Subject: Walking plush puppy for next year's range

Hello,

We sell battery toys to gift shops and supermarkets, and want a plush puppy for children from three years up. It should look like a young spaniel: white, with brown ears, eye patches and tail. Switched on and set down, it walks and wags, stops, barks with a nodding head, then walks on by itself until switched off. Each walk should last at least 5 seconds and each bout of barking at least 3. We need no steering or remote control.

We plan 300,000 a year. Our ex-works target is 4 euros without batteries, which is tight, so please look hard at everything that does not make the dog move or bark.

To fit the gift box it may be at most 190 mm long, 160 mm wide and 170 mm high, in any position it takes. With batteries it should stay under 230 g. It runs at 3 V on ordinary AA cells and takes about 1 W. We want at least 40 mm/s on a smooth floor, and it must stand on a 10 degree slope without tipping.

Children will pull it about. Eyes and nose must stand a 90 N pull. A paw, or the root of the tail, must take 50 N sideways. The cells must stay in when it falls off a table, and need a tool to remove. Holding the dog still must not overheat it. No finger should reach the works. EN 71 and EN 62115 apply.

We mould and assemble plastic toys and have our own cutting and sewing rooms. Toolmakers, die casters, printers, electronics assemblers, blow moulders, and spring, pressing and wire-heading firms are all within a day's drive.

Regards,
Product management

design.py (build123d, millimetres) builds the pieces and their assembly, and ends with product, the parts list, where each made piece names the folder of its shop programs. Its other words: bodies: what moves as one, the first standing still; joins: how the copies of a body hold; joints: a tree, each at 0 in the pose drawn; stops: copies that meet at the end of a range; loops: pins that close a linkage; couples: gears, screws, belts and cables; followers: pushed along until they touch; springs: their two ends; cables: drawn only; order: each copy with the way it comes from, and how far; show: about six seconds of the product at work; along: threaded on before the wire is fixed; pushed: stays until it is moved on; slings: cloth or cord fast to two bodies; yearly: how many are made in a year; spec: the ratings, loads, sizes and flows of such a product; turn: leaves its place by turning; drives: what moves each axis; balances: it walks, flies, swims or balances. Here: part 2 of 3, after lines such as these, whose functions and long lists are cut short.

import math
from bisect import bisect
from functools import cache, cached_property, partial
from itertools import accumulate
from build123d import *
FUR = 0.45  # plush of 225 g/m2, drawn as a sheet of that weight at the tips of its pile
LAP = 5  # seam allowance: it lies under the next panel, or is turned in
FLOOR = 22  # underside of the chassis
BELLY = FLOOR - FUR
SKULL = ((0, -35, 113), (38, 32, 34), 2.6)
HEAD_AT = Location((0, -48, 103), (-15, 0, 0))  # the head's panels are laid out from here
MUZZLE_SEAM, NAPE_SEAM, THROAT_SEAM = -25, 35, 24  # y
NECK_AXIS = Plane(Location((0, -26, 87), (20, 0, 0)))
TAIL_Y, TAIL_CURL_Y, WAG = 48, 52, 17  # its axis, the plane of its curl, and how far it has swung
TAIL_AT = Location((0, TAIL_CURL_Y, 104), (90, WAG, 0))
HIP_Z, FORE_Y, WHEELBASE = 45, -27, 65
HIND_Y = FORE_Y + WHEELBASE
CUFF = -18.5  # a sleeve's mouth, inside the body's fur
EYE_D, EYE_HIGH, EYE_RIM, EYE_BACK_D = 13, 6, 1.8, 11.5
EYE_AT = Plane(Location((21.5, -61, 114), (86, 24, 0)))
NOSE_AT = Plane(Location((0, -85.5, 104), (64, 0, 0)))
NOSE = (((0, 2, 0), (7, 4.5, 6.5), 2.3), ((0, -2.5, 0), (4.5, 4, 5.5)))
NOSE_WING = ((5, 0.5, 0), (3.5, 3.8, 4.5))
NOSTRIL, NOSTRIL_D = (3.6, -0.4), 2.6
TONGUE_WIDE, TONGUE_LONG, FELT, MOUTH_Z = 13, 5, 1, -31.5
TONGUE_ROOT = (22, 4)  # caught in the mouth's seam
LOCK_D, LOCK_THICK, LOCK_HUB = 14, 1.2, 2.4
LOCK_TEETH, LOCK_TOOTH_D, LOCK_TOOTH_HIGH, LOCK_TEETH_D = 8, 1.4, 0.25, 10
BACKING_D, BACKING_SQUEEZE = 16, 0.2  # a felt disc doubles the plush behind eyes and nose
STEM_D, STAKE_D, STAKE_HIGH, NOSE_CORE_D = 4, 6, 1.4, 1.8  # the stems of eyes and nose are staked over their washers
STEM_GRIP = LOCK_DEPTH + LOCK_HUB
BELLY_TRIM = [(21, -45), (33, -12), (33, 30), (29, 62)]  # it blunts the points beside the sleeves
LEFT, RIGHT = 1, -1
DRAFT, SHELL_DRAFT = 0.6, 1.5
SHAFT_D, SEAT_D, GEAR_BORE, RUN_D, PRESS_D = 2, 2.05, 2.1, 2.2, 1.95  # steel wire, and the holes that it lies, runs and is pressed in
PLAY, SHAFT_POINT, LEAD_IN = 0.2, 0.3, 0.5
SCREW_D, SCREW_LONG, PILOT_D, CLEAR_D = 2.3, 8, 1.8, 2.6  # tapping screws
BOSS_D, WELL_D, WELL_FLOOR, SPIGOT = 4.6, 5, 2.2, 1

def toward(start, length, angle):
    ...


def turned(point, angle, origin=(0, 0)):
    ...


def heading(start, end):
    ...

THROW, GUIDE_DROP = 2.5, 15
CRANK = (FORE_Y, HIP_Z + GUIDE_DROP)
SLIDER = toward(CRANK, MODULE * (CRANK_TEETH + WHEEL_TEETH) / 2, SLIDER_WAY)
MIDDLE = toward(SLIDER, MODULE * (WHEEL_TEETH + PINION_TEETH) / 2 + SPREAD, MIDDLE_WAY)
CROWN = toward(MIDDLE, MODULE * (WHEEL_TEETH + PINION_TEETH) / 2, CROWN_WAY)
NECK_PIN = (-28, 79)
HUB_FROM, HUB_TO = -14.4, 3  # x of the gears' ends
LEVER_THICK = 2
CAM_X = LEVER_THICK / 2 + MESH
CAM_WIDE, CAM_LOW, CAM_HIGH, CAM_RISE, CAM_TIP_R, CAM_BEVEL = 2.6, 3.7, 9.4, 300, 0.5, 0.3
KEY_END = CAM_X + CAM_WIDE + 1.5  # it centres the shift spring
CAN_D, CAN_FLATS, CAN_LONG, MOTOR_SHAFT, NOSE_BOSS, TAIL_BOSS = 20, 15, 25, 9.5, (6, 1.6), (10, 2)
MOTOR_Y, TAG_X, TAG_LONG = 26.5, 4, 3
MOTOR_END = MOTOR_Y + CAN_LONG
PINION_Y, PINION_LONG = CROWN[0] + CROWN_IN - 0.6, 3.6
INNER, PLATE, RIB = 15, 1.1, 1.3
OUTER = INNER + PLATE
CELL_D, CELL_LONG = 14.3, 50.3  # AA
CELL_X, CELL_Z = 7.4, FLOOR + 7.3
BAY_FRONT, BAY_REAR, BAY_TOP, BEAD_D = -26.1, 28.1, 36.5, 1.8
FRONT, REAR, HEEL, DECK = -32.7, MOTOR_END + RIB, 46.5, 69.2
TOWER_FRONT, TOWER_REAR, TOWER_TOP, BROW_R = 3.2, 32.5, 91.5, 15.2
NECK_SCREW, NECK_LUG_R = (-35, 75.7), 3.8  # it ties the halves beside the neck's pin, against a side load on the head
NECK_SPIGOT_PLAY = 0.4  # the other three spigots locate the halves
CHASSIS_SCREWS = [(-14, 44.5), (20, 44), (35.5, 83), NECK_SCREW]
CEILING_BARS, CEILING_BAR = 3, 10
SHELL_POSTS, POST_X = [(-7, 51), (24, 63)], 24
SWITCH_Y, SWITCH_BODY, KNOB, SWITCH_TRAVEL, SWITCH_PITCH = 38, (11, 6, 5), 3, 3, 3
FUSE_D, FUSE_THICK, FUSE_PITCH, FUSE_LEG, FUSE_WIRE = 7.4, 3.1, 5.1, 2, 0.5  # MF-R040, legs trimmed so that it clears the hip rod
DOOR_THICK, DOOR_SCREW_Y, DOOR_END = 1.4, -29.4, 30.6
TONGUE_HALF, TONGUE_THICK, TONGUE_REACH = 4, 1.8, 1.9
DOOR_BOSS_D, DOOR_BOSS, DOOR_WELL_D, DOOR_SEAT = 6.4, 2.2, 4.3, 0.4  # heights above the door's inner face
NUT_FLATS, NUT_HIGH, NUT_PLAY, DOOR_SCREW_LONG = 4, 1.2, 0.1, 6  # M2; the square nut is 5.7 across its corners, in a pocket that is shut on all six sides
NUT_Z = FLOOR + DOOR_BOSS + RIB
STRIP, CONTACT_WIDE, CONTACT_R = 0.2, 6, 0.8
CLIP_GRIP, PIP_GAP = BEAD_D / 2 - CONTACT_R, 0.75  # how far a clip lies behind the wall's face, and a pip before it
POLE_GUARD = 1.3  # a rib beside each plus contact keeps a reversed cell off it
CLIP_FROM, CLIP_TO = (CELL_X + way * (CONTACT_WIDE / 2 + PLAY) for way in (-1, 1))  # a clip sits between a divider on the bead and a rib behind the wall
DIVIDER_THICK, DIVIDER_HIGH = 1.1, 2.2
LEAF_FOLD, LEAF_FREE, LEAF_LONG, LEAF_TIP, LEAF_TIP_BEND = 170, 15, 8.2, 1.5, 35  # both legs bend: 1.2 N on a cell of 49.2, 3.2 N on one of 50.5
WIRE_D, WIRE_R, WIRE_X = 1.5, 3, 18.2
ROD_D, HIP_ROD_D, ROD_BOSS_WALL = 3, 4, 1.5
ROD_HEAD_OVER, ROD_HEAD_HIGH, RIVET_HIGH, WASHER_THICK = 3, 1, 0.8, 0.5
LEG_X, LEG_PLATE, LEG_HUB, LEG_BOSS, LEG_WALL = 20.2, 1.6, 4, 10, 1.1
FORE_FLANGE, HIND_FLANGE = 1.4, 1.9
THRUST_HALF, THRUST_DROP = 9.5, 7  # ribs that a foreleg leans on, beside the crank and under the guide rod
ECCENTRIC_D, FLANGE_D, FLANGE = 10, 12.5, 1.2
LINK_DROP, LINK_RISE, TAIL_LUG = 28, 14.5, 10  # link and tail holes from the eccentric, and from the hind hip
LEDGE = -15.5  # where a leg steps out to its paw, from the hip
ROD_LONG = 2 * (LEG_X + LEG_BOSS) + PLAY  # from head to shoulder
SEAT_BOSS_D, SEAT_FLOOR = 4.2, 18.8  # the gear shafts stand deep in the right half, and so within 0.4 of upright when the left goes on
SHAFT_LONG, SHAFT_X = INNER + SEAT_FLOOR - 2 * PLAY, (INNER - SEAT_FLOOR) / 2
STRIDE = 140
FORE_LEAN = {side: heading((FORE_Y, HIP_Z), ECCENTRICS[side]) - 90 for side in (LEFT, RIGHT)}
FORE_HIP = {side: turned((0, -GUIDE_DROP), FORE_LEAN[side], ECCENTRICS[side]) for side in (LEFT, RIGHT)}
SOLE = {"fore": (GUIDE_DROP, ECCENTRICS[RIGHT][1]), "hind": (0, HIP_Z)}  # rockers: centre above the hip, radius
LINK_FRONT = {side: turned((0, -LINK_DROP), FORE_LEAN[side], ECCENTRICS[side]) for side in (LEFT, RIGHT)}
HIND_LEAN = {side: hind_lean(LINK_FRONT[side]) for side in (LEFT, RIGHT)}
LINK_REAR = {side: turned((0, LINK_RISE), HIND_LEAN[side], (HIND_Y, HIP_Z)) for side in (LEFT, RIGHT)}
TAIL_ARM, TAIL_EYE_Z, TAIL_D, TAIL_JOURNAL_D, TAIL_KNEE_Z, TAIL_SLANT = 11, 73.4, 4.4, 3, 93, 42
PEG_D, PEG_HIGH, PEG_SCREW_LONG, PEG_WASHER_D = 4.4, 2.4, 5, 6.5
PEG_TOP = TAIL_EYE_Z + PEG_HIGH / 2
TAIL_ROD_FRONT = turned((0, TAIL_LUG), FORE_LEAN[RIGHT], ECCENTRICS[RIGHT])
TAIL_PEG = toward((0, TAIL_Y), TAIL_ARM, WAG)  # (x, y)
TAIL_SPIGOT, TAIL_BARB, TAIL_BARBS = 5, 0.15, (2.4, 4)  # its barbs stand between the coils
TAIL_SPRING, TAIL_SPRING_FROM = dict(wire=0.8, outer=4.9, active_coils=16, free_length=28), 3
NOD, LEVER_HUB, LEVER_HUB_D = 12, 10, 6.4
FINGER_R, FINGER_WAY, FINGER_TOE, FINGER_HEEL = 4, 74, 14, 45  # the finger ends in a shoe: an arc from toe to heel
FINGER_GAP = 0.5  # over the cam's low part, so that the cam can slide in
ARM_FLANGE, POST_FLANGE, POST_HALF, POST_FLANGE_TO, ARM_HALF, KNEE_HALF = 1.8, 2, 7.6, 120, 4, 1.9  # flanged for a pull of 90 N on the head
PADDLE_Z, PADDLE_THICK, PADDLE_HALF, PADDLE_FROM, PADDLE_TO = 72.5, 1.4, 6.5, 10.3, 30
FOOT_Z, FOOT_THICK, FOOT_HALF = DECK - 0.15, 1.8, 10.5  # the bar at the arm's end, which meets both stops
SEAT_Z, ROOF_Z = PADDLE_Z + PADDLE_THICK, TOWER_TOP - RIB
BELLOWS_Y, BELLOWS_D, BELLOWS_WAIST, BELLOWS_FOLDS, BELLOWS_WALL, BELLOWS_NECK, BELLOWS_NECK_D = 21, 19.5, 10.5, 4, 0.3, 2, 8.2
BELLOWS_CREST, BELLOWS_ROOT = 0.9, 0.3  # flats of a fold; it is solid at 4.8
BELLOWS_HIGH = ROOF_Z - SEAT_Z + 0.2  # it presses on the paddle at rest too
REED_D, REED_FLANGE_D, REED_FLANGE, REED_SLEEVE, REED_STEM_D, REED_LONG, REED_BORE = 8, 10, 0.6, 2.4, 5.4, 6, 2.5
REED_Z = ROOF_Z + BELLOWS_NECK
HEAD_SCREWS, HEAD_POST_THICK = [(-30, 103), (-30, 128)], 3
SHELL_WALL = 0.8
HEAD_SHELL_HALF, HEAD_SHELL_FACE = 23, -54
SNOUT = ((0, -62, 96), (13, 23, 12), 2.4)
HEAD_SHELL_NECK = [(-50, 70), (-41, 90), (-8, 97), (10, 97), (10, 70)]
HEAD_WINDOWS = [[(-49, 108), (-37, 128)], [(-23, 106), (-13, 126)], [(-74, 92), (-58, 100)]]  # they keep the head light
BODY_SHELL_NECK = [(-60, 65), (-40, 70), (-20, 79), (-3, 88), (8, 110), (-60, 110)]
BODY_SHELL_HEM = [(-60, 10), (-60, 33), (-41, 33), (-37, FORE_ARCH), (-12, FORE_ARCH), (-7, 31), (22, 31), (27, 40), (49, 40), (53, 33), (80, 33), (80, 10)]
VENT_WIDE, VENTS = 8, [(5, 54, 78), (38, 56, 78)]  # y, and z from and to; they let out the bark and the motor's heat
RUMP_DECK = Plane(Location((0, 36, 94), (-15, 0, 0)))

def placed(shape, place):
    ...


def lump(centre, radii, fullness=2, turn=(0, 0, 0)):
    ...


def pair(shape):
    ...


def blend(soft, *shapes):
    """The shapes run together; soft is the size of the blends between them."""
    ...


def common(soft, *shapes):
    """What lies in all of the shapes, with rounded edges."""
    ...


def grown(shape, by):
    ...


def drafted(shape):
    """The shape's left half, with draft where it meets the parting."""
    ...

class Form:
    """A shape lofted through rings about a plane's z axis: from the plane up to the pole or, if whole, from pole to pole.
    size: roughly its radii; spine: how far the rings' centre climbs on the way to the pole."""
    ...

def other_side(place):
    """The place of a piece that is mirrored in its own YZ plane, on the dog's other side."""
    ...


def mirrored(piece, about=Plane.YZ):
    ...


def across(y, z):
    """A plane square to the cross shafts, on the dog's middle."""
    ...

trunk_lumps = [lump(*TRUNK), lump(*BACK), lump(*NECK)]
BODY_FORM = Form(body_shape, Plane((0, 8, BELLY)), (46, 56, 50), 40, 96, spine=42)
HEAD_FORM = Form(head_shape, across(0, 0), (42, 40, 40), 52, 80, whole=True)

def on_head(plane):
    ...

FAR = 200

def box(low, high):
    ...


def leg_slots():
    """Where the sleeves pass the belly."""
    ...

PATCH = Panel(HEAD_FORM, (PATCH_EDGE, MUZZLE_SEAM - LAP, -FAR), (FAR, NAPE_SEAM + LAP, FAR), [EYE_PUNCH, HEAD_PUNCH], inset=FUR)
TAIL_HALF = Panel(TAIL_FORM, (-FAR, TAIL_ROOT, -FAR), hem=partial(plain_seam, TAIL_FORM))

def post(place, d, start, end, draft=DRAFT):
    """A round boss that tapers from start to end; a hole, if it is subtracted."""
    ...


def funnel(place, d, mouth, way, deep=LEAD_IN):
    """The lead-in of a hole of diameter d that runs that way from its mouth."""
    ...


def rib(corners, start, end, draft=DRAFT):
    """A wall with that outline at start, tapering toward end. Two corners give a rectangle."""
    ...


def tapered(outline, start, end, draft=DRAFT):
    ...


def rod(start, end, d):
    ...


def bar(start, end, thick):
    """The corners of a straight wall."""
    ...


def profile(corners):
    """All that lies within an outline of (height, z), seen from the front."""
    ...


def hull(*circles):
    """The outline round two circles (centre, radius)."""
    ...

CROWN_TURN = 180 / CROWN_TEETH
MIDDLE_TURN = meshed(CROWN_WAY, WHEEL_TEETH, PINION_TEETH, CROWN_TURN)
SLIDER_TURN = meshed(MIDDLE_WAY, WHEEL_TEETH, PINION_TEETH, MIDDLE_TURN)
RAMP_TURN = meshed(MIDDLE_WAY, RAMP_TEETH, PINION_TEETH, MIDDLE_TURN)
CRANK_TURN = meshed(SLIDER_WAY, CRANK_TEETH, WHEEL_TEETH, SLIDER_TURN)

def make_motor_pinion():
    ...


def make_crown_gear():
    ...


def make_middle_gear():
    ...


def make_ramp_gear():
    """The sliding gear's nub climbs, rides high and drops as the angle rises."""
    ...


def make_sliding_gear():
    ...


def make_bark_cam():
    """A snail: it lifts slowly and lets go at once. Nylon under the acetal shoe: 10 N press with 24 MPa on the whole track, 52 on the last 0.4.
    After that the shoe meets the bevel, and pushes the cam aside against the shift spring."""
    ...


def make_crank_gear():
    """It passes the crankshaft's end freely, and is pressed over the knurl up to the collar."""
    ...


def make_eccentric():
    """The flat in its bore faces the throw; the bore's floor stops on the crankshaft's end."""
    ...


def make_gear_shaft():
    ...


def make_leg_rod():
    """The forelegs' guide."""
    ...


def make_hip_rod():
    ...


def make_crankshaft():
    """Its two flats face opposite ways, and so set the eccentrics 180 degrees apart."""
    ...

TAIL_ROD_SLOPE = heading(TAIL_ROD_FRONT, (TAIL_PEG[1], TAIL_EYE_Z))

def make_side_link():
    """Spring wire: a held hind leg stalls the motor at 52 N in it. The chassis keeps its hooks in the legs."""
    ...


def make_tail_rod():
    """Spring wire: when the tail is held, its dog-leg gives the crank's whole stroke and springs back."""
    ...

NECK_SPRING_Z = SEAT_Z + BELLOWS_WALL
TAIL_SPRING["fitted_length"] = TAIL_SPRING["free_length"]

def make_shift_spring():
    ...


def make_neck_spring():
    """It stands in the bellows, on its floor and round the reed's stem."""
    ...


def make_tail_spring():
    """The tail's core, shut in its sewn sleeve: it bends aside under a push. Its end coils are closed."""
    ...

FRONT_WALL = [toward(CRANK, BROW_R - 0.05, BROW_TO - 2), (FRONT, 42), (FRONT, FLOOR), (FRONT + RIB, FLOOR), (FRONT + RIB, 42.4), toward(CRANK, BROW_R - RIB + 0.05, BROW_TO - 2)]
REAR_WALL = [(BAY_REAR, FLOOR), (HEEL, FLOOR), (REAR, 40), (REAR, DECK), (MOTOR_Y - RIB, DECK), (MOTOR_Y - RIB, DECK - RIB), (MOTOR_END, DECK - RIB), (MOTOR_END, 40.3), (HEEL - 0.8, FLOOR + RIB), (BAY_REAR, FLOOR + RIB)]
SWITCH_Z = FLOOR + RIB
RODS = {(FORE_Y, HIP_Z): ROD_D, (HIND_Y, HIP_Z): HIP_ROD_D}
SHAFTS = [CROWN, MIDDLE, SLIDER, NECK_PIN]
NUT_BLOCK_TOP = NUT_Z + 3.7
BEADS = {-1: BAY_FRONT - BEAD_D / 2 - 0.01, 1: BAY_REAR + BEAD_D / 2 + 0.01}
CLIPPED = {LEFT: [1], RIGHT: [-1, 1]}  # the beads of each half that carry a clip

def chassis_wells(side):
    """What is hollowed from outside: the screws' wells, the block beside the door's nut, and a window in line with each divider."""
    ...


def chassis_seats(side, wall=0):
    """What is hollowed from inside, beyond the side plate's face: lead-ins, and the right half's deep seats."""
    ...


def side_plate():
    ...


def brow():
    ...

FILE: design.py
def chassis(side):
    """One half, on the +z side of the parting."""
    motor_z, switch_long, switch_wide, switch_high = CROWN[1], *SWITCH_BODY
    switch_front, switch_rear = SWITCH_Y - switch_wide / 2, SWITCH_Y + switch_wide / 2
    bar_pitch = (BAY_REAR - BAY_FRONT - 8 - CEILING_BAR) / (CEILING_BARS - 1)
    hook_y, hook_z = BELLOWS_Y - REED_FLANGE_D / 2 - PLAY, REED_Z + REED_FLANGE
    hook_tip = BELLOWS_Y - REED_BORE / 2 - 0.3
    walls = [
        FRONT_WALL,
        REAR_WALL,
        [(FRONT + 0.5, NUT_Z - RIB - 0.2), (BAY_FRONT - 0.5, NUT_BLOCK_TOP)],  # round the door's nut
        [(BAY_FRONT - RIB, FLOOR), (BAY_FRONT, BAY_TOP)],
        [(BAY_REAR, FLOOR), (BAY_REAR + RIB, BAY_TOP)],
        *[[(y := BAY_FRONT + 4 + k * bar_pitch, BAY_TOP + 0.2), (y + CEILING_BAR, BAY_TOP + 0.2 + RIB)] for k in range(CEILING_BARS)],  # the bay's ceiling
        [(switch_front - RIB, FLOOR + 0.5), (switch_front, SWITCH_Z + switch_high)],
        [(switch_rear, FLOOR + 0.5), (switch_rear + RIB, SWITCH_Z + switch_high)],
        [(MOTOR_Y - RIB, motor_z - CAN_FLATS / 2 - RIB), (MOTOR_Y, DECK - 0.5)],  # motor's front cradle; the neck lever rests on the deck over it
        [(MOTOR_Y - 0.5, motor_z - CAN_FLATS / 2 - RIB), (MOTOR_Y + 8, motor_z - CAN_FLATS / 2)],
        [(TOWER_REAR - RIB, motor_z + CAN_FLATS / 2), (TOWER_REAR, TOWER_TOP)],  # it holds the can down, and is the back of the bellows' tower
        [(TOWER_FRONT, ROOF_Z), (TOWER_REAR - 0.5, TOWER_TOP)],  # the tower's roof
        [(hook_y - RIB, TOWER_TOP - 0.5), (hook_y, TOWER_TOP - 0.5), (hook_y, hook_z), (hook_tip, hook_z), (hook_tip, hook_z + RIB), (hook_y - RIB, hook_z + RIB)],  # it holds the reed in
    ]
    foot = [turned((y - NECK_PIN[0], SEAT_Z - NECK_PIN[1] + RIB / 2), NOD + 1, NECK_PIN) for y in (PADDLE_TO - FOOT_THICK - 0.3, TOWER_REAR - 0.3)]
    plus_wall = BAY_REAR if side == LEFT else BAY_FRONT
    short_walls = [  # and the x at which each ends
        *[([(BEADS[way] - way * 0.3, BAY_TOP - 2.8), (BEADS[way] + way * 2.2, BAY_TOP - 1.5)], CLIP_TO) for way in CLIPPED[side]],
        ([(plus_wall - side * POLE_GUARD, CELL_Z - 4), (plus_wall + side * 0.5, CELL_Z + 4)], CELL_X + CONTACT_WIDE / 2 + 0.5),
        ([(switch_front - 0.5, SWITCH_Z + 1.8), (switch_rear + 0.5, SWITCH_Z + 1.8 + RIB)], switch_long / 2 + 0.1),
        ([(switch_front - RIB, SWITCH_Z + switch_high), (switch_rear + RIB, SWITCH_Z + switch_high + RIB)], switch_long / 2 - 1.3),
        (bar(*foot, RIB), FOOT_HALF - 2.5),  # ends the nod
        (bar(NECK_PIN, NECK_SCREW, 3), LEVER_HUB + 2 * PLAY),  # these two carry the neck's boss
        ([(-28, 80), (-2.6, 82), (5.2, ROOF_Z + 0.5), (3.5, ROOF_Z + 0.5), (-3.2, 83.3), (-28, 81.3)], LEVER_HUB + 2 * PLAY),
    ]
    gear_end = HUB_TO + PLAY if side == LEFT else -HUB_FROM + 0.1
    bosses = [(MIDDLE, BOSS_D, gear_end), (CROWN, BOSS_D, gear_end), (SLIDER, BOSS_D, KEY_END + 0.5 if side == LEFT else -HUB_FROM), (NECK_PIN, LEVER_HUB_D, LEVER_HUB + PLAY)]
    dividers = [rib([(BEADS[way] - DIVIDER_THICK / 2, BAY_TOP), (BEADS[way] + DIVIDER_THICK / 2, BAY_TOP + DIVIDER_HIGH)], CLIP_FROM, 0) for way in CLIPPED[side]]
    pocket = (NUT_FLATS + NUT_PLAY) / 2
    thrust_ribs = [bar((FORE_Y - THRUST_HALF, CRANK[1]), (FORE_Y + THRUST_HALF, CRANK[1]), RIB), bar((FORE_Y, HIP_Z), (FORE_Y, HIP_Z - THRUST_DROP), RIB)]
    notches = [
        rod((MOTOR_Y - 2, motor_z, 0), (MOTOR_Y + 1, motor_z, 0), NOSE_BOSS[0] + 0.1),
        rod((MOTOR_END - 1, motor_z, 0), (REAR + 1, motor_z, 0), TAIL_BOSS[0] + 0.1),
        rod((TAIL_Y, DECK - 2, 0), (TAIL_Y, DECK + 1, 0), TAIL_JOURNAL_D + PLAY),
        rod((BELLOWS_Y, ROOF_Z - 1, 0), (BELLOWS_Y, TOWER_TOP + 0.5, 0), REED_D + 2 * BELLOWS_WALL + 0.1),
        rod((DOOR_SCREW_Y, FLOOR, 0), (DOOR_SCREW_Y, NUT_Z + 5, 0), 2.3),
        rib([(FRONT - 1, FLOOR - 1), (BAY_FRONT + 1, FLOOR + DOOR_BOSS)], 0, DOOR_BOSS_D / 2 + PLAY, 0),
        rib([(SWITCH_Y - KNOB / 2 - 0.3, FLOOR - 1), (SWITCH_Y + KNOB / 2 + 0.3, SWITCH_Z + 1)], 0, (KNOB + SWITCH_TRAVEL) / 2 + 0.3),
        rib([(DOOR_SCREW_Y - pocket, NUT_Z), (DOOR_SCREW_Y + pocket, NUT_Z + NUT_HIGH + NUT_PLAY)], 0, pocket, 0),
        rib([(BAY_REAR - 1, FLOOR - 1), (DOOR_END + 0.1, SWITCH_Z + TONGUE_THICK + 0.5)], 0, TONGUE_HALF + PLAY, 0),
    ]
    with BuildPart() as part:
        add(side_plate())
        add(brow())
        add([rib(wall, INNER, 0) for wall in walls])
        add([rib(wall, INNER, end) for wall, end in short_walls])
        add([post((y, BAY_TOP), BEAD_D, INNER, 0) for y in BEADS.values()])  # the contacts snap over these
        add(dividers)
        add([post(place, d, INNER, end) for place, d, end in bosses])
        add([post(place, d + 2 * ROD_BOSS_WALL, OUTER, LEG_X - PLAY) for place, d in RODS.items()])
        add(post(CRANK, BOSS_D, OUTER, LEG_X - 2 * PLAY))
        add([rib(wall, OUTER, LEG_X - 2 * PLAY) for wall in thrust_ribs])
        add([post(place, BOSS_D, OUTER, POST_X + SPIGOT) for place in SHELL_POSTS])
        add(rib([(-12, FLOOR), (24, FLOOR + RIB)], OUTER, LEG_X))  # the belly's fur is glued to this flange
        add([post(place, WELL_D + 2.3, INNER, 0) for place in CHASSIS_SCREWS])
        add(chassis_wells(side), mode=Mode.SUBTRACT)
        if side == LEFT:
            add([post(place, CLEAR_D, 0, WELL_FLOOR, 0) for place in CHASSIS_SCREWS], mode=Mode.SUBTRACT)
            add([post(place, BOSS_D + 0.1, 0, SPIGOT + 0.1, 0) for place in CHASSIS_SCREWS], mode=Mode.SUBTRACT)
            add(post(NECK_SCREW, BOSS_D + NECK_SPIGOT_PLAY, 0, SPIGOT + 0.1, 0), mode=Mode.SUBTRACT)
            add([funnel(place, BOSS_D + 0.1, 0, 1, SHAFT_POINT) for place in CHASSIS_SCREWS], mode=Mode.SUBTRACT)
            add([funnel(place, SEAT_D + PLAY, end, 1) for place, _, end in bosses], mode=Mode.SUBTRACT)  # they catch a shaft's point 0.9 off its place
        else:
            add([post(place, SEAT_BOSS_D, OUTER, SEAT_FLOOR + 1) for place in SHAFTS])
            add([funnel(place, SEAT_D, end, 1, SHAFT_POINT) for place, _, end in bosses], mode=Mode.SUBTRACT)
            add([post(place, BOSS_D, 0, SHAFT_POINT - SPIGOT, 0) for place in CHASSIS_SCREWS])
            add([post(place, BOSS_D, SHAFT_POINT - SPIGOT, -SPIGOT, 45) for place in CHASSIS_SCREWS])
            add([post(place, PILOT_D + 0.05, -SPIGOT, 2 * WELL_FLOOR) for place in CHASSIS_SCREWS], mode=Mode.SUBTRACT)
        add([post(place, SEAT_D, INNER, 0, -DRAFT) for place, *_ in bosses], mode=Mode.SUBTRACT)
        add([post(place, d, INNER, LEG_X, -DRAFT) for place, d in ((CRANK, RUN_D - 0.05), *[(place, d + 0.1) for place, d in RODS.items()])], mode=Mode.SUBTRACT)
        add([funnel(place, d + 0.1, LEG_X - PLAY, -1, SHAFT_POINT) for place, d in RODS.items()], mode=Mode.SUBTRACT)
        add(chassis_seats(side), mode=Mode.SUBTRACT)
        add([post(place, PILOT_D + 0.1, POST_X + SPIGOT, OUTER) for place in SHELL_POSTS], mode=Mode.SUBTRACT)
        add(notches, mode=Mode.SUBTRACT)
    return part.part


def make_left_chassis():
    return chassis(LEFT)


def make_right_chassis():
    return mirrored(chassis(RIGHT), Plane.XY)


def make_battery_door():
    """Its top face is z = 0. The tongue hooks over the chassis' floor; the screw's head is sunk, and a washer in the recess keeps it captive."""
    hook_from, hook_top = DOOR_END - TONGUE_THICK, RIB + 0.1 + TONGUE_THICK
    with BuildPart() as part:
        with BuildSketch():
            with Locations((0, (FRONT + DOOR_END) / 2)):
                RectangleRounded(2 * OUTER, DOOR_END - FRONT, 2)
        extrude(amount=-DOOR_THICK, taper=2)
        add(post((0, DOOR_SCREW_Y), DOOR_BOSS_D, 0, DOOR_BOSS, 1))
        add([rib([(x - 0.55, BAY_FRONT + 5), (x + 0.55, BAY_REAR - 0.5)], 0, 1.5, 1) for x in (-INNER + 0.75, INNER - 0.75)])
        add(rib([(-0.6, BAY_FRONT + 5), (0.6, hook_from + 0.5)], 0, hook_top, 1))  # between the cells; it backs the hook
        add(rib([(-TONGUE_HALF, hook_from), (TONGUE_HALF, DOOR_END)], 0, hook_top, 0))
        add(rib([(-TONGUE_HALF, hook_from), (TONGUE_HALF, DOOR_END + TONGUE_REACH)], RIB + 0.1, hook_top, 0))
        add([post((0, DOOR_SCREW_Y), DOOR_WELL_D, *ends, 0) for ends in ((DOOR_SEAT, -DOOR_THICK), (DOOR_BOSS - 0.6, DOOR_BOSS))], mode=Mode.SUBTRACT)
        add(post((0, DOOR_SCREW_Y), 2.2, DOOR_SEAT, DOOR_BOSS, 0), mode=Mode.SUBTRACT)
    return part.part


# Contacts clip over an end wall of the bay. The face against the wall is z = 0, y runs up from the wall's top, and +z points into the bay.
LEAF_ROOT = BAY_TOP - FLOOR - 0.4 - CONTACT_R - STRIP
BRIDGE_TOP, BRIDGE_BAR = 0.3, 1.9


def strip(start, way, moves, x):
    """Spring strip seen edge on, by its middle line: straight lengths and bends (degrees, inner radius); CONTACT_WIDE wide about x."""
    sides, at = ([], []), start
    edge = lambda point, k, way: toward(point, STRIP / 2, way + (90, -90)[k])
    ends = [edge(at, k, way) for k in (0, 1)]
    for move in moves:
        if isinstance(move, tuple):
            angle, radius = move[0], move[1] + STRIP / 2
            square = math.copysign(90, angle)
            centre = toward(at, radius, way + square)
            spots = [(toward(centre, radius, way - square + angle * i / 2), way + angle * i / 2) for i in range(3)]
            for k in (0, 1):
                sides[k].append(Edge.make_three_point_arc(*(edge(p, k, w) for p, w in spots)))
            at, way = spots[2]
        else:
            for k in (0, 1):
                sides[k].append(Edge.make_line(edge(at, k, way), edge(toward(at, move, way), k, way)))
            at = toward(at, move, way)
    face = Face(Wire([*sides[0], *sides[1], Edge.make_line(*ends), Edge.make_line(edge(at, 0, way), edge(at, 1, way))]))
    return Solid.extrude(Plane.YZ.offset(x - CONTACT_WIDE / 2) * face, (CONTACT_WIDE, 0, 0))


CLIP = [(-200, CONTACT_R), 1.2, (60, CONTACT_R), 3]  # it catches under the bead; its flared end is the solder tag
BOW = [2.5, (-10, CONTACT_R), 4.5, (20, CONTACT_R), 2.5]  # on a cell's pip
LEAF = [LEAF_ROOT, (-LEAF_FOLD, CONTACT_R), LEAF_LONG, (-LEAF_TIP_BEND, CONTACT_R), LEAF_TIP]
# Fingers: x, the clip, and the run into the bay. The bridge clips to the right half only, so that the left half closes past it.
CONTACTS = {"plus": [(0, CLIP, BOW)], "minus": [(0, CLIP, LEAF)], "bridge": [(CELL_X, CLIP, BOW), (-CELL_X, [], LEAF)]}


def contact(fingers):
    with BuildPart() as part:
        for x, clip, run in fingers:
            add([strip((0, STRIP / 2), way, moves, x) for way, moves in ((0, clip), (180, run)) if moves])
        if len(fingers) > 1:
            add(rib([(-CELL_X, -BRIDGE_TOP - BRIDGE_BAR), (CELL_X, -BRIDGE_TOP)], 0, STRIP, 0))
    return part.part


def make_plus_contact():
    return contact(CONTACTS["plus"])


def make_minus_contact():
    return contact(CONTACTS["minus"])


def make_bridge_contact():
    return contact(CONTACTS["bridge"])


# ---- Legs, built about the hip. The paw is a cup that is open to the inside; its side walls run on up the shin as flanges.
SLOT_END = THROW + PLAY + (ROD_D + PLAY) / 2
EYE_FOOT = GUIDE_DROP - FLANGE_D / 2 - PLAY  # from here up a leg stays under the eccentric's flange
FORE_PAW = dict(shank=(-4, 9), toe=(-12, -36), heel=7, inner=30, outer=43, sole=SOLE["fore"], shin=[(-4, EYE_FOOT + 0.6), (4, EYE_FOOT + 0.6), (4, -4)])
HIND_PAW = dict(shank=(-4.5, 4.5), toe=(-9, -38), heel=5, inner=35, outer=47, sole=SOLE["hind"], shin=[(-4.5, 1.2), (-2, 4), (2, 4), (4.5, 1.2)])
FORE_POCKET = [(FORE_FLANGE - 4, LEDGE), (8.9 - FORE_FLANGE, LEDGE), (3.4, -SLOT_END - 1.5), (FORE_FLANGE - 4, -SLOT_END - 1.5)]
HIND_POCKET = [(HIND_FLANGE - 4.5, LEDGE), (4.5 - HIND_FLANGE, -3.8)]
GUSSET_FROM = -6.5  # from here down the flanges widen to the paw


def paw_outline(paw, inset):
    """Of paw and shin; or, with an inset, of the paw's hollow."""
    (front, rear), (toe, instep), heel, (centre, radius) = paw["shank"], paw["toe"], paw["heel"], paw["sole"]
    sole = [(y, centre - math.sqrt((radius - FUR + 0.1) ** 2 - y * y)) for y in (heel, 0, toe + 2)]
    top = [(front, LEDGE), (rear, LEDGE)] if inset else [*paw["shin"], *[(rear, LEDGE)] * (paw["shin"][-1][0] != rear)]
    upper = Wire.make_polygon([sole[2], (toe, instep - 3), (toe, instep), (front, instep + 5), *top, (rear, instep - 2), sole[0]], close=False)
    outline = Wire([*upper.edges(), Edge.make_three_point_arc(*sole)])
    return outline.offset_2d(-inset, Kind.INTERSECTION) if inset else outline


def paw_body(paw, inset=0):
    return tapered(paw_outline(paw, inset), LEG_X, paw["outer"] - inset)


def inside_of_leg(paw):
    """All that lies between the legs, up to the paw's rim."""
    return profile([(FAR, LEG_X), (LEDGE - LEG_WALL - 0.2, LEG_X), (CUFF + 0.2, paw["inner"]), (-FAR, paw["inner"]), (-FAR, 0), (FAR, 0)])


def leg(paw, pocket, plates, collars, holes, hooks, hip):
    """hip: gives the outline of the hole for the rod, grown by so much."""
    boss, slope = LEG_X + LEG_BOSS, (paw["outer"] - LEG_X - LEG_BOSS) / (GUSSET_FROM - LEDGE)
    with BuildPart() as part:
        add(paw_body(paw))
        add(profile([(FAR, boss), (GUSSET_FROM, boss), (LEDGE - 1, paw["outer"] + slope), (FAR, FAR)]), mode=Mode.SUBTRACT)
        add(profile([(SLOT_END + 1.4, boss), (EYE_FOOT, LEG_X + LEG_HUB - PLAY), (FAR, LEG_X + LEG_HUB - PLAY), (FAR, FAR)]), mode=Mode.SUBTRACT)
        add([paw_body(paw, LEG_WALL), inside_of_leg(paw), rib(pocket, LEG_X + LEG_PLATE, paw["outer"], -DRAFT)], mode=Mode.SUBTRACT)
        for sketch in plates:
            extrude(Pos(Z=LEG_X) * sketch, LEG_PLATE, dir=(0, 0, 1))
        add([tapered(sketch.wire(), LEG_X, LEG_X + LEG_HUB) for sketch in collars])
        add([tapered(sketch.wire(), LEG_X, boss, -DRAFT) for sketch in (*holes, hip(0))], mode=Mode.SUBTRACT)
        add(tapered(hip(LEAD_IN).wire(), LEG_X, LEG_X + LEAD_IN + 0.1, 45), mode=Mode.SUBTRACT)
        for place in hooks:
            add([post(place, WIRE_D + PLAY, LEG_X, boss, -DRAFT), funnel(place, WIRE_D + PLAY, LEG_X, 1)], mode=Mode.SUBTRACT)
    return part.part


def disc(centre, d):
    return Face(Wire.make_circle(d / 2)).moved(Pos(*centre))


def block(low, high):
    return Face(Wire.make_polygon([low, (high[0], low[1]), high, (low[0], high[1])]))


@cache
def make_left_foreleg():
    """Built about the place of the guide rod in mid slot."""
    eye, link, lug = (0, GUIDE_DROP), (0, GUIDE_DROP - LINK_DROP), (0, GUIDE_DROP + TAIL_LUG)
    slot = lambda more: hull(*[((0, way * (THROW + PLAY)), (ROD_D + PLAY) / 2 + more) for way in (-1, 1)])
    plates = [hull((eye, ECCENTRIC_D / 2 + 2), ((0, 0), 4.5)), hull((eye, ECCENTRIC_D / 2 + 1), (lug, 2.5))]
    collars = [disc(eye, ECCENTRIC_D + 2.8), disc(lug, WIRE_D + 2.6), block((-3.2, SLOT_END), (3.2, eye[1])), block((-2.8, LEDGE - 0.5), (2.1, link[1] + 2.1))]
    return leg(FORE_PAW, FORE_POCKET, plates, collars, [disc(eye, ECCENTRIC_D + PLAY), disc((0, SLOT_END + 3.4), 2.2)], [link, lug], slot)


@cache
def make_left_hind_leg():
    link = (0, LINK_RISE)
    return leg(HIND_PAW, HIND_POCKET, [hull(((0, 1), 5.5), (link, 2.6))], [disc(link, WIRE_D + 2.6)], [], [link], lambda more: disc((0, 0), HIP_ROD_D + PLAY + 2 * more))


def make_right_foreleg():
    return mirrored(make_left_foreleg(), Plane.XY)


def make_right_hind_leg():
    return mirrored(make_left_hind_leg(), Plane.XY)


# ---- Neck and bark
FINGER = toward(SLIDER, CAM_LOW + FINGER_R + FINGER_GAP, FINGER_WAY)
ARM_TOP = [(-25, 89), (-4, 86.3), (3, 82.5), (PADDLE_FROM, 77)]


def make_neck_lever():
    """Built where it rests in the chassis."""
    y, z = NECK_PIN
    front, sole, rear = (toward(FINGER, FINGER_R, FINGER_WAY + 180 + turn) for turn in (-FINGER_TOE, 0, FINGER_HEEL))
    arch, low_screw = CAM_HIGH + 0.6, HEAD_SCREWS[0]
    keel = [(PADDLE_FROM + 1, SLIDER[1] - 1), (MOTOR_Y - RIB - 0.6, FOOT_Z), (PADDLE_TO - 0.3, FOOT_Z), (PADDLE_TO - 0.3, SEAT_Z - 0.2), (PADDLE_FROM, SEAT_Z - 0.2)]
    flange = [*[(a, b + 0.1) for a, b in ARM_TOP[:3]], *[(a, b - ARM_FLANGE) for a, b in ARM_TOP[2::-1]]]
    knee = [*[toward(SLIDER, arch + 1.3, angle) for angle in (66, 42, 18)], (PADDLE_FROM + 2.5, FOOT_Z), (PADDLE_FROM + 2.5, SEAT_Z - 0.2), keel[-1], *ARM_TOP[:1:-1]]  # thicker, clear of the gear
    taper = profile([(z, POST_HALF), (POST_FLANGE_TO, 1), (POST_FLANGE_TO, -1), (z, -POST_HALF)])
    with BuildPart() as part:
        with BuildSketch():
            with BuildLine():
                Polyline((y, z - 2.8), toward(SLIDER, arch, 125), toward(SLIDER, arch, 104), toward(SLIDER, arch + 0.3, 82), front)
                ThreePointArc(front, sole, rear)
                Polyline(rear, *[toward(SLIDER, arch, angle) for angle in (50, 34, 16, 0)], *keel, *ARM_TOP[::-1], (y, z - 2.8))
            make_face()
        extrude(amount=LEVER_THICK / 2, both=True)
        add(rib(knee, -KNEE_HALF, KNEE_HALF, 0))
        for sketch in (hull((NECK_PIN, 2.6), (low_screw, 4.4)), hull((low_screw, 4.5), (HEAD_SCREWS[1], 4))):
            extrude(sketch, HEAD_POST_THICK / 2, both=True)
        for side in (LEFT, RIGHT):
            add(rib([(PADDLE_FROM + 0.5, PADDLE_Z), (PADDLE_TO - 0.5, SEAT_Z)], 0, side * PADDLE_HALF, 0.5))
            add(rib([(PADDLE_TO - FOOT_THICK, FOOT_Z), (PADDLE_TO, SEAT_Z)], 0, side * FOOT_HALF, 0.5))
            add(rib(flange, 0, side * ARM_HALF))
            add(post(NECK_PIN, LEVER_HUB_D, 0, side * LEVER_HUB))
            for way in (-1, 1):
                line = [(y + way * 2.3, z), (low_screw[0] + way * 4.6, low_screw[1]), (low_screw[0] + way * 4.5, POST_FLANGE_TO)]
                add(rib([*[(a - POST_FLANGE / 2, b) for a, b in line], *[(a + POST_FLANGE / 2, b) for a, b in line[::-1]]], 0, side * POST_HALF) & taper)
        add([post(place, BOSS_D + 0.1, -2, 2, 0) for place in HEAD_SCREWS], mode=Mode.SUBTRACT)
        add([post(NECK_PIN, GEAR_BORE, 0, side * LEVER_HUB, -DRAFT) for side in (LEFT, RIGHT)], mode=Mode.SUBTRACT)
    return part.part


def bellows_outline(inset=0):
    high, rim, waist = BELLOWS_HIGH, BELLOWS_D / 2, BELLOWS_WAIST / 2
    pitch, top = high / BELLOWS_FOLDS, high + BELLOWS_NECK
    folds = [(r, (k + share) * pitch + way * flat / 2) for k in range(BELLOWS_FOLDS) for r, share, flat in ((rim, 0.5, BELLOWS_CREST), (waist, 1, BELLOWS_ROOT)) for way in (-1, 1)]
    half = [(waist, 0), *folds[:-2], (waist, high), (BELLOWS_NECK_D / 2, high), (BELLOWS_NECK_D / 2, top + 5)]
    whole = Wire.make_polygon([*half, *[(-r, z) for r, z in half[::-1]]])
    face = Face(whole.offset_2d(-inset, Kind.INTERSECTION) if inset else whole)
    return Plane.XZ * face.split(Plane.YZ)


def make_bellows():
    with BuildPart() as part:
        revolve(bellows_outline(), Axis.Z)
        revolve(bellows_outline(BELLOWS_WALL), Axis.Z, mode=Mode.SUBTRACT)
        split(bisect_by=Plane.XY.offset(BELLOWS_HIGH + BELLOWS_NECK), keep=Keep.BOTTOM)
    return part.part


def make_tail_pivot():
    """Built on its axis at its true heights, with the arm along x."""
    slant = Vector(-math.sin(math.radians(TAIL_SLANT)), 0, math.cos(math.radians(TAIL_SLANT)))
    knee, arm_top = Vector(0, 0, TAIL_KNEE_Z), PEG_TOP - PEG_HIGH
    seat, bore = knee + slant * TAIL_SPRING_FROM, TAIL_SPRING["outer"] - 2 * TAIL_SPRING["wire"]
    with BuildPart() as part:
        add(post((0, 0), TAIL_JOURNAL_D + 2, DECK - RIB - 1.2, DECK - RIB - 0.1, 0))
        add(post((0, 0), TAIL_JOURNAL_D, DECK - RIB - 0.1, DECK, 0))
        add(post((0, 0), TAIL_D, DECK, TAIL_KNEE_Z, 0))
        add(rib([(0, -2), (TAIL_ARM, 2)], DECK + 0.1, arm_top, 0))
        add(post((TAIL_ARM, 0), PEG_D + 1.5, DECK + 0.1, arm_top, 0))
        add(post((TAIL_ARM, 0), PEG_D, arm_top, PEG_TOP, 0))
        add(post((TAIL_ARM, 0), PILOT_D, DECK, PEG_TOP, 0), mode=Mode.SUBTRACT)
        with Locations(knee):
            Sphere(TAIL_D / 2 + 0.2)
        add(rod(knee, seat, TAIL_D - 0.1))
        add(rod(knee, seat + slant * TAIL_SPIGOT, bore + 0.09))
        for along in TAIL_BARBS:
            add(Solid.make_cone(bore / 2 + TAIL_BARB, bore / 2, 0.6, Plane(seat + slant * along, z_dir=slant)))
    return part.part

# ---- Bought parts
def make_motor_can():
    """130 motor: the shaft points along +z from the front face; the tags leave the end cap on the -y flat."""
    with BuildPart() as part:
        with BuildSketch():
            Circle(CAN_D / 2)
            Rectangle(CAN_D, CAN_FLATS, mode=Mode.INTERSECT)
        extrude(amount=-CAN_LONG)
        add(post((0, 0), NOSE_BOSS[0], 0, NOSE_BOSS[1], 0))
        add(post((0, 0), TAIL_BOSS[0], -CAN_LONG, -CAN_LONG - TAIL_BOSS[1], 0))
        with Locations(*[(x, -CAN_FLATS / 2, 3 - CAN_LONG) for x in (-TAG_X, TAG_X)]):
            Box(1.8, 2 * TAG_LONG, 0.3)
        add(post((0, 0), SHAFT_D + 0.06, -CAN_LONG, NOSE_BOSS[1], 0), mode=Mode.SUBTRACT)
    return part.part


def make_motor_rotor():
    with BuildPart() as part:
        add(post((0, 0), SHAFT_D, 0.1 - CAN_LONG, MOTOR_SHAFT, 0))
    return part.part


def make_capacitor():
    """Ceramic disc with its leads bent out to the motor's tags."""
    with BuildPart() as part:
        with Locations((0, -5, 0)):
            Cylinder(2.5, 2)
        add([rod((side * 1.2, -4, 0), (side * TAG_X, 1, 0), 0.5) for side in (LEFT, RIGHT)])
    return part.part


def make_fuse():
    """Radial resettable fuse, standing on the end of its first leg."""
    middle = FUSE_LEG + FUSE_D / 2
    with BuildPart() as part:
        with Locations(Plane.XZ * Pos(FUSE_PITCH / 2, middle)):
            Cylinder(FUSE_D / 2, FUSE_THICK)
        fillet(part.edges().filter_by(GeomType.CIRCLE), 1)
        add([post((x, 0), FUSE_WIRE, 0, middle, 0) for x in (0, FUSE_PITCH)])
    return part.part


def make_switch_body():
    """Miniature slide switch, knob down."""
    long, wide, high = SWITCH_BODY
    with BuildPart() as part:
        Box(long, wide, high, align=(Align.CENTER, Align.CENTER, Align.MIN))
        with Locations((0, 0, 0.4)):
            Box(KNOB + 2 + SWITCH_TRAVEL, KNOB + 1.1, 2.1, align=(Align.CENTER, Align.CENTER, Align.MIN), mode=Mode.SUBTRACT)
        Box(KNOB + SWITCH_TRAVEL + 0.4, KNOB + 0.2, 1, mode=Mode.SUBTRACT)
        with Locations(*[(k * SWITCH_PITCH, 0, high) for k in (-1, 0, 1)]):
            Box(0.4, 1.2, 3, align=(Align.CENTER, Align.CENTER, Align.MIN))
    return part.part


def make_switch_knob():
    with BuildPart() as part:
        with Locations((0, 0, 0.45)):
            Box(KNOB + 2, KNOB + 1, 2, align=(Align.CENTER, Align.CENTER, Align.MIN))
            Box(KNOB, KNOB, 5, align=(Align.CENTER, Align.CENTER, Align.MAX))
    return part.part


def make_cell():
    with BuildPart() as part:
        Cylinder(CELL_D / 2, CELL_LONG - 1.2, align=(Align.CENTER, Align.CENTER, Align.MIN))
        chamfer(part.edges().filter_by(GeomType.CIRCLE), 0.5, 0.4)
        Cylinder(2.55, CELL_LONG, align=(Align.CENTER, Align.CENTER, Align.MIN))
    return part.part


def make_reed():
    """Squeaker reed in its sleeve: air passes along the bore."""
    with BuildPart() as part:
        add(post((0, 0), REED_D, 0, -REED_SLEEVE, 0))
        add(post((0, 0), REED_FLANGE_D, 0, REED_FLANGE, 0))
        add(post((0, 0), REED_STEM_D, -REED_SLEEVE, -REED_LONG, 0))
        add(post((0, 0), REED_BORE, REED_FLANGE, -REED_LONG, 0), mode=Mode.SUBTRACT)
    return part.part


def screw(d, long, head_d, head_high, point):
    with BuildPart() as part:
        with BuildSketch(Plane.XZ):
            Polygon((0, -long), (d / 2 - point * 0.49, -long), (d / 2, point - long), (d / 2, 0), (head_d / 2, 0), (head_d / 2, 0.58 * head_high), (head_d / 3, head_high), (0, head_high), align=None)
        revolve(axis=Axis.Z)
        with Locations((0, 0, head_high)):
            for turn in (0, 90):
                Box(d, 0.5, 1.6, rotation=(0, 0, turn), mode=Mode.SUBTRACT)
    return part.part


def make_screw():
    return screw(SCREW_D, SCREW_LONG, 4.4, 1.9, 1.84)


def make_tail_screw():
    with BuildPart() as part:
        add(screw(SCREW_D, PEG_SCREW_LONG, 4.4, 1.9, 0.6))
        add(post((0, 0), PEG_WASHER_D, 0, 0.6, 0))
    return part.part


def make_door_screw():
    return screw(2, DOOR_SCREW_LONG, 4, 1.6, 0.3)


def make_door_nut():
    with BuildPart() as part:
        with BuildSketch():
            Rectangle(NUT_FLATS, NUT_FLATS)
            Circle(1, mode=Mode.SUBTRACT)
        extrude(amount=NUT_HIGH)
    return part.part


def washer(bore, d):
    with BuildPart() as part:
        with BuildSketch():
            Circle(d / 2)
            Circle(bore / 2, mode=Mode.SUBTRACT)
        extrude(amount=WASHER_THICK)
    return part.part


def make_leg_washer():
    return washer(2.7, 6)


def make_hip_washer():
    return washer(3.2, 7)


def make_captive_washer():
    with BuildPart() as part:
        with BuildSketch():
            Circle(2)
            Circle(0.98, mode=Mode.SUBTRACT)
        extrude(amount=0.4)
    return part.part


# ---- Shells. They carry the coat and its wadding, and keep them out of the works.
def beyond(place):
    """A flat with draft."""
    flat = placed(lambda x, y, z: z, place)
    return lambda x, y, z: flat(x, y, z) + x * math.tan(math.radians(SHELL_DRAFT))


MUZZLE_PLANE = Plane((0, MUZZLE_SEAM - LAP, 0), (1, 0, 0), (0, -1, 0))
cranium = common(2, lump(*SKULL), lambda x, y, z: x - HEAD_SHELL_HALF, beyond(Plane.XZ.offset(-HEAD_SHELL_FACE).location))
head_shell_shape = common(1.2, blend(3, cranium, lump(*SNOUT)), grown(beyond(HEAD_AT * MUZZLE_PLANE.location), 2 * FUR))
body_shell_shape = common(2, blend(5, *trunk_lumps), beyond(RUMP_DECK.location))
HEAD_SHELL = dict(form=Form(drafted(head_shell_shape), across(-37, 102), (36, 33, 24), 21, 64), inset=2 * FUR, openings=[HEAD_SHELL_NECK, *HEAD_WINDOWS], screws=HEAD_SCREWS, seat=HEAD_POST_THICK / 2)
BODY_SHELL = dict(form=Form(drafted(body_shell_shape), across(9, 56), (56, 42, 41), 21, 56), inset=2 * FUR + 0.05, openings=[BODY_SHELL_NECK, BODY_SHELL_HEM, *[[(y, low), (y + VENT_WIDE, high)] for y, low, high in VENTS]], screws=SHELL_POSTS, seat=POST_X)


def in_shell(shell, depth):
    """What lies so deep under a left shell's outer face."""
    return across(0, 0).location.inverse() * shell["form"].solid(shell["inset"] + depth)


def shell_wells(shell, wall=0):
    return [post(place, WELL_D + 2 * wall, shell["seat"] + WELL_FLOOR * (1 - wall / SHELL_WALL), 50, -DRAFT) for place in shell["screws"]]


def half_shell(shell):
    with BuildPart() as part:
        add(in_shell(shell, 0) - in_shell(shell, SHELL_WALL))
        add([rib(opening, -1, 50, -1) for opening in shell["openings"]], mode=Mode.SUBTRACT)
        add([well & in_shell(shell, SHELL_WALL / 2) for well in shell_wells(shell, SHELL_WALL)])
        add(shell_wells(shell), mode=Mode.SUBTRACT)
    return part.part


@cache
def make_left_body_shell():
    bearing = RUMP_DECK.origin.Z - (TAIL_Y - RUMP_DECK.origin.Y) * RUMP_DECK.z_dir.Y / RUMP_DECK.z_dir.Z
    with BuildPart() as part:
        add(half_shell(BODY_SHELL))
        add([post(place, CLEAR_D, POST_X, POST_X + WELL_FLOOR, 0) for place in SHELL_POSTS], mode=Mode.SUBTRACT)
        add([post(place, BOSS_D, POST_X, POST_X + SPIGOT, 0) for place in SHELL_POSTS], mode=Mode.SUBTRACT)
        add(rod((TAIL_Y, bearing - 8, 0), (TAIL_Y, bearing + 4, 0), TAIL_D + PLAY), mode=Mode.SUBTRACT)  # the tail's upper bearing
    return part.part


def make_right_body_shell():
    return mirrored(make_left_body_shell(), Plane.XY)


@cache
def bare_head_shell():
    return half_shell(HEAD_SHELL)


def make_left_head_shell():
    with BuildPart() as part:
        add(bare_head_shell())
        add([post(place, CLEAR_D, 0, 5, 0) for place in HEAD_SCREWS], mode=Mode.SUBTRACT)
    return part.part


def make_right_head_shell():
    """Its spigots pass through the neck lever and take the screws."""
    with BuildPart() as part:
        add(bare_head_shell())
        add([post(place, BOSS_D, HEAD_POST_THICK / 2, 0.1 - HEAD_POST_THICK / 2) for place in HEAD_SCREWS])
        add([post(place, PILOT_D, -5, 5, 0) for place in HEAD_SCREWS], mode=Mode.SUBTRACT)
    return mirrored(part.part, Plane.XY)


# ---- Belly, face and filling
def make_belly_fur():
    slots = leg_slots()
    with BuildPart() as part:
        with BuildSketch():
            add(Face(BODY_FORM.ring(0)).moved(Pos(Z=-BELLY)))
            add(slots, mode=Mode.SUBTRACT)
            Polygon(*BELLY_TRIM, *[(-x, y) for x, y in BELLY_TRIM[::-1]], align=None, mode=Mode.INTERSECT)
            with Locations((0, (FRONT + DOOR_END) / 2)):
                RectangleRounded(2 * (OUTER + PLAY), DOOR_END - FRONT + 2 * PLAY, 2, mode=Mode.SUBTRACT)
            with Locations((0, SWITCH_Y)):
                RectangleRounded(KNOB + SWITCH_TRAVEL + 4, KNOB + 3, 1.5, mode=Mode.SUBTRACT)
        extrude(amount=FUR)
    return part.part


def stem(blank, core=0):
    """From the fur's face inward: staked to a head, or as moulded with the same volume."""
    spare = STAKE_HIGH * (STAKE_D**2 - core**2) / (STEM_D**2 - core**2)
    return [post((0, 0), STEM_D, 0, -STEM_GRIP, 0), post((0, 0), STEM_D if blank else STAKE_D, -STEM_GRIP, -STEM_GRIP - (spare if blank else STAKE_HIGH), 0)]


def eye(blank=False):
    with BuildPart() as part:
        with BuildSketch(Plane.XZ):
            with BuildLine():
                Polyline((0, EYE_HIGH), (0, 0), (STEM_D / 2, 0), (STEM_D / 2 + 0.1, EYE_HIGH / 2), (STEM_D / 2 + 1.2, EYE_HIGH / 2 - 0.4), (STEM_D / 2 + 1.5, 0), (EYE_BACK_D / 2, 0), (EYE_D / 2, EYE_RIM / 2), (EYE_D / 2, EYE_RIM))
                TangentArc((0, EYE_HIGH), (EYE_D / 2, EYE_RIM), tangent=(1, 0))
            make_face()
        revolve(axis=Axis.Z)
        add(stem(blank))
    return part.part


def make_eye():
    """A safety eye: a toothed washer, wider than the eye, squeezes plush and felt against its back; the staked stem bears 90 N at 7 MPa."""
    return eye()


NOSE_FORM = Form(blend(0.6, *[lump(*one) for one in NOSE], *pair(lump(*NOSE_WING))), Plane.XY, (9, 7, 7), 21, 48)


def nose_cores(wall=0):
    return [post((0, 0), NOSE_CORE_D + 0.1 + wall, -8, 3 + wall, 1), *[post((side * 4, 2.4), 2.8 + wall, 0, 2.4 + wall, 8) for side in (LEFT, RIGHT)]]


def nose(blank=False):
    with BuildPart() as part:
        add(NOSE_FORM.solid())
        add(stem(blank, NOSE_CORE_D))
        add(nose_cores(), mode=Mode.SUBTRACT)
        add([post((side * NOSTRIL[0], NOSTRIL[1]), NOSTRIL_D, 3.2, 8, -6) for side in (LEFT, RIGHT)], mode=Mode.SUBTRACT)
        add(Solid.extrude(Face(Wire.make_polygon([(0, -8, 0.5), (-1.3, -8, 3), (1.3, -8, 3)])), (0, 9, 6.6)), mode=Mode.SUBTRACT)  # the cleft
    return part.part


def make_nose():
    return nose()


def make_lock_washer():
    with BuildPart() as part:
        add(post((0, 0), LOCK_D, 0, -LOCK_THICK, 0))
        add(post((0, 0), STEM_D + 3, -LOCK_THICK, -LOCK_HUB, 2))
        with PolarLocations(LOCK_TEETH_D / 2, LOCK_TEETH):
            add(post((0, 0), LOCK_TOOTH_D, 0, LOCK_TOOTH_HIGH, 55))
        add(post((0, 0), STEM_D + 0.1, 0, -LOCK_HUB, 0), mode=Mode.SUBTRACT)
    return part.part


def make_backing_disc():
    with BuildPart() as part:
        with BuildSketch():
            Circle(BACKING_D / 2)
            Circle(STEM_D / 2, mode=Mode.SUBTRACT)
        extrude(amount=FELT)
    return part.part


def make_tongue():
    with BuildPart() as part:
        with BuildSketch():
            Ellipse(TONGUE_WIDE / 2, TONGUE_LONG)
            split(bisect_by=Plane.XZ)
            Rectangle(*TONGUE_ROOT, align=(Align.CENTER, Align.MIN))
            fillet(vertices().filter_by(lambda corner: abs(corner.X) > TONGUE_WIDE / 2 + 1), 1)
        extrude(amount=FELT)
    return part.part


def washer_room(seat):
    return on_head(seat) * post((0, 0), BACKING_D + PLAY, 5, -STEM_GRIP - STAKE_HIGH - PLAY, 0)


def make_muzzle_filling():
    with BuildPart() as part:
        add(HEAD_FORM.solid(FUR))
        split(bisect_by=MUZZLE_PLANE)
        add(washer_room(NOSE_AT), mode=Mode.SUBTRACT)
    return part.part


@cache
def make_left_cheek_filling():
    """Wadding between shell and fur: it rounds temple, cheek and brow, and backs the eye."""
    to_head = HEAD_AT.inverse()
    crown = to_head * box((-FAR, HEAD_SHELL_FACE + 3, 0), (HEAD_SHELL_HALF - 3, FAR, FAR))
    shell = to_head * HEAD_SHELL["form"].solid(HEAD_SHELL["inset"])
    mouth = box((-FAR, -FAR, -FAR), (TONGUE_ROOT[0] / 2, MUZZLE_SEAM + FELT + FUR, MOUTH_Z + LAP))
    with BuildPart() as part:
        add(PATCH.room)
        split(bisect_by=Plane.YZ)
        split(bisect_by=MUZZLE_PLANE, keep=Keep.BOTTOM)
        split(bisect_by=on_head(NECK_AXIS))
        for room in (crown, mouth, washer_room(EYE_AT), shell):
            add(room, mode=Mode.SUBTRACT)
    return part.part


def make_right_cheek_filling():
    return mirrored(make_left_cheek_filling())


TAIL_PIVOT_AT = Location((0, TAIL_Y, 0), (0, 0, WAG))
TAIL_SPRING_AT = TAIL_PIVOT_AT * Location((0, 0, TAIL_KNEE_Z), (0, -TAIL_SLANT, 0)) * Pos(Z=TAIL_SPRING_FROM)


def make_tail_filling():
    spring = TAIL_AT.inverse() * TAIL_SPRING_AT
    with BuildPart() as part:
        add(TAIL_HALF.room)
        mirror(about=Plane.XY)
        split(bisect_by=Plane.XZ, keep=Keep.BOTTOM)
        add(spring * post((0, 0), TAIL_SPRING["outer"] + 0.1, -10, TAIL_SPRING["fitted_length"], 0), mode=Mode.SUBTRACT)
    return part.part


# ---- Where the pieces stand
SIDES = {"left": LEFT, "right": RIGHT}
ALONG = [1, 0, 0]


def at(place, x=0, turn=0):
    """On a cross shaft."""
    return across(*place).location * Pos(Z=x) * Rot(Z=turn)


def outward(place, side, x, turn=0):
    """On a cross shaft, with z pointing out on that side."""
    return Plane((side * x, *place), (0, *toward((0, 0), side, turn)), (side, 0, 0)).location


def wire_at(hook, side, slope):
    """A link that starts at the outer end of its hook and runs aft."""
    run = Vector(0, *toward((0, 0), 1, slope))
    return Plane((side * (LEG_X + LEG_HUB), *hook), (-side, 0, 0), Vector(-side, 0, 0).cross(run)).location


def on_wall(x, y, way):
    return Plane((x, y - way * CLIP_GRIP, BAY_TOP), (-way, 0, 0), (0, way, 0)).location


MIDDLE_PLANE = at((0, 0))
MOTOR_AT = Plane((0, MOTOR_Y, CROWN[1]), (1, 0, 0), (0, -1, 0)).location
EYES = [EYE_AT.location, other_side(EYE_AT.location)]
FUSE_AT = (TAG_X, -(CAN_FLATS + FUSE_THICK) / 2 - 0.05, 3.15 - CAN_LONG)  # from the motor: under its can, with the first leg on its tag
CELL_FRONT = {LEFT: BAY_REAR - PIP_GAP - CELL_LONG, RIGHT: BAY_FRONT + PIP_GAP}

if __name__ == "__main__":
    assembly = Compound(children=[
        MIDDLE_PLANE * make_right_chassis(),  # Right chassis-1
        MIDDLE_PLANE * make_left_chassis(),  # Left chassis-1
        MOTOR_AT * make_motor_can(),  # Motor can-1
        MOTOR_AT * make_motor_rotor(),  # Motor rotor-1
        MOTOR_AT * Pos(Z=MOTOR_Y - PINION_Y - PINION_LONG) * make_motor_pinion(),  # Motor pinion-1
        MOTOR_AT * Pos(0, -CAN_FLATS / 2 - TAG_LONG, 3.4 - CAN_LONG) * make_capacitor(),  # Capacitor-1
        *[at(place, SHAFT_X) * make_gear_shaft() for place in SHAFTS],  # Gear shaft
        at(CROWN, turn=CROWN_TURN) * make_crown_gear(),  # Crown gear-1
        at(MIDDLE, turn=MIDDLE_TURN) * make_middle_gear(),  # Middle gear-1
        at(SLIDER, turn=RAMP_TURN) * make_ramp_gear(),  # Ramp gear-1
        at(SLIDER, turn=SLIDER_TURN) * make_sliding_gear(),  # Sliding gear-1
        at(SLIDER, turn=SLIDER_TURN) * make_bark_cam(),  # Bark cam-1
        at(SLIDER, CAM_X + CAM_WIDE) * make_shift_spring(),  # Shift spring-1
        at(CRANK, turn=STRIDE) * make_crankshaft(),  # Crankshaft-1
        at(CRANK, turn=CRANK_TURN) * make_crank_gear(),  # Crank gear-1
        *[outward(CRANK, side, 0, STRIDE) * make_eccentric() for side in (LEFT, RIGHT)],  # Eccentric
        at((FORE_Y, HIP_Z)) * make_leg_rod(),  # Leg rod-1
        at((HIND_Y, HIP_Z)) * make_hip_rod(),  # Hip rod-1
        at(FORE_HIP[LEFT], turn=FORE_LEAN[LEFT]) * make_left_foreleg(),  # Left foreleg-1
        at(FORE_HIP[RIGHT], turn=FORE_LEAN[RIGHT]) * make_right_foreleg(),  # Right foreleg-1
        at((HIND_Y, HIP_Z), turn=HIND_LEAN[LEFT]) * make_left_hind_leg(),  # Left hind leg-1
        at((HIND_Y, HIP_Z), turn=HIND_LEAN[RIGHT]) * make_right_hind_leg(),  # Right hind leg-1
        *[wire_at(LINK_FRONT[side], side, heading(LINK_FRONT[side], LINK_REAR[side])) * make_side_link() for side in (LEFT, RIGHT)],  # Side link
        outward((FORE_Y, HIP_Z), RIGHT, ROD_LONG / 2) * make_leg_washer(),  # Leg washer-1
        outward((HIND_Y, HIP_Z), RIGHT, ROD_LONG / 2) * make_hip_washer(),  # Hip washer-1
        TAIL_PIVOT_AT * make_tail_pivot(),  # Tail pivot-1
        wire_at(TAIL_ROD_FRONT, RIGHT, TAIL_ROD_SLOPE) * make_tail_rod(),  # Tail rod-1
        Pos(*TAIL_PEG, PEG_TOP) * make_tail_screw(),  # Tail screw-1
        TAIL_SPRING_AT * make_tail_spring(),  # Tail spring-1
        MIDDLE_PLANE * make_neck_lever(),  # Neck lever-1
        Pos(0, BELLOWS_Y, NECK_SPRING_Z) * make_neck_spring(),  # Neck spring-1
        Pos(0, BELLOWS_Y, ROOF_Z - BELLOWS_HIGH) * make_bellows(),  # Bellows-1
        Pos(0, BELLOWS_Y, REED_Z) * make_reed(),  # Reed-1
        on_wall(CELL_X, BAY_REAR, -1) * make_plus_contact(),  # Plus contact-1
        on_wall(-CELL_X, BAY_REAR, -1) * make_minus_contact(),  # Minus contact-1
        on_wall(0, BAY_FRONT, 1) * make_bridge_contact(),  # Bridge contact-1
        *[Location((side * CELL_X, CELL_FRONT[side] + CELL_LONG * (side == RIGHT), CELL_Z), (-90 * side, 0, 0)) * make_cell() for side in (LEFT, RIGHT)],  # Cell
        Pos(0, SWITCH_Y, SWITCH_Z) * make_switch_body(),  # Switch body-1
        Pos(SWITCH_TRAVEL / 2, SWITCH_Y, SWITCH_Z) * make_switch_knob(),  # Switch knob-1
        MOTOR_AT * Pos(*FUSE_AT) * make_fuse(),  # Fuse-1
        Pos(Z=FLOOR) * make_battery_door(),  # Battery door-1
        Location((0, DOOR_SCREW_Y, FLOOR + DOOR_SEAT), (180, 0, 0)) * make_door_screw(),  # Door screw-1
        Pos(0, DOOR_SCREW_Y, FLOOR + DOOR_BOSS - 0.5) * make_captive_washer(),  # Captive washer-1
        Pos(0, DOOR_SCREW_Y, NUT_Z) * make_door_nut(),  # Door nut-1
        MIDDLE_PLANE * make_left_body_shell(),  # Left body shell-1
        MIDDLE_PLANE * make_right_body_shell(),  # Right body shell-1
        MIDDLE_PLANE * make_left_head_shell(),  # Left head shell-1
        MIDDLE_PLANE * make_right_head_shell(),  # Right head shell-1
        *[outward(place, LEFT, WELL_FLOOR) * make_screw() for place in CHASSIS_SCREWS],  # Chassis screw
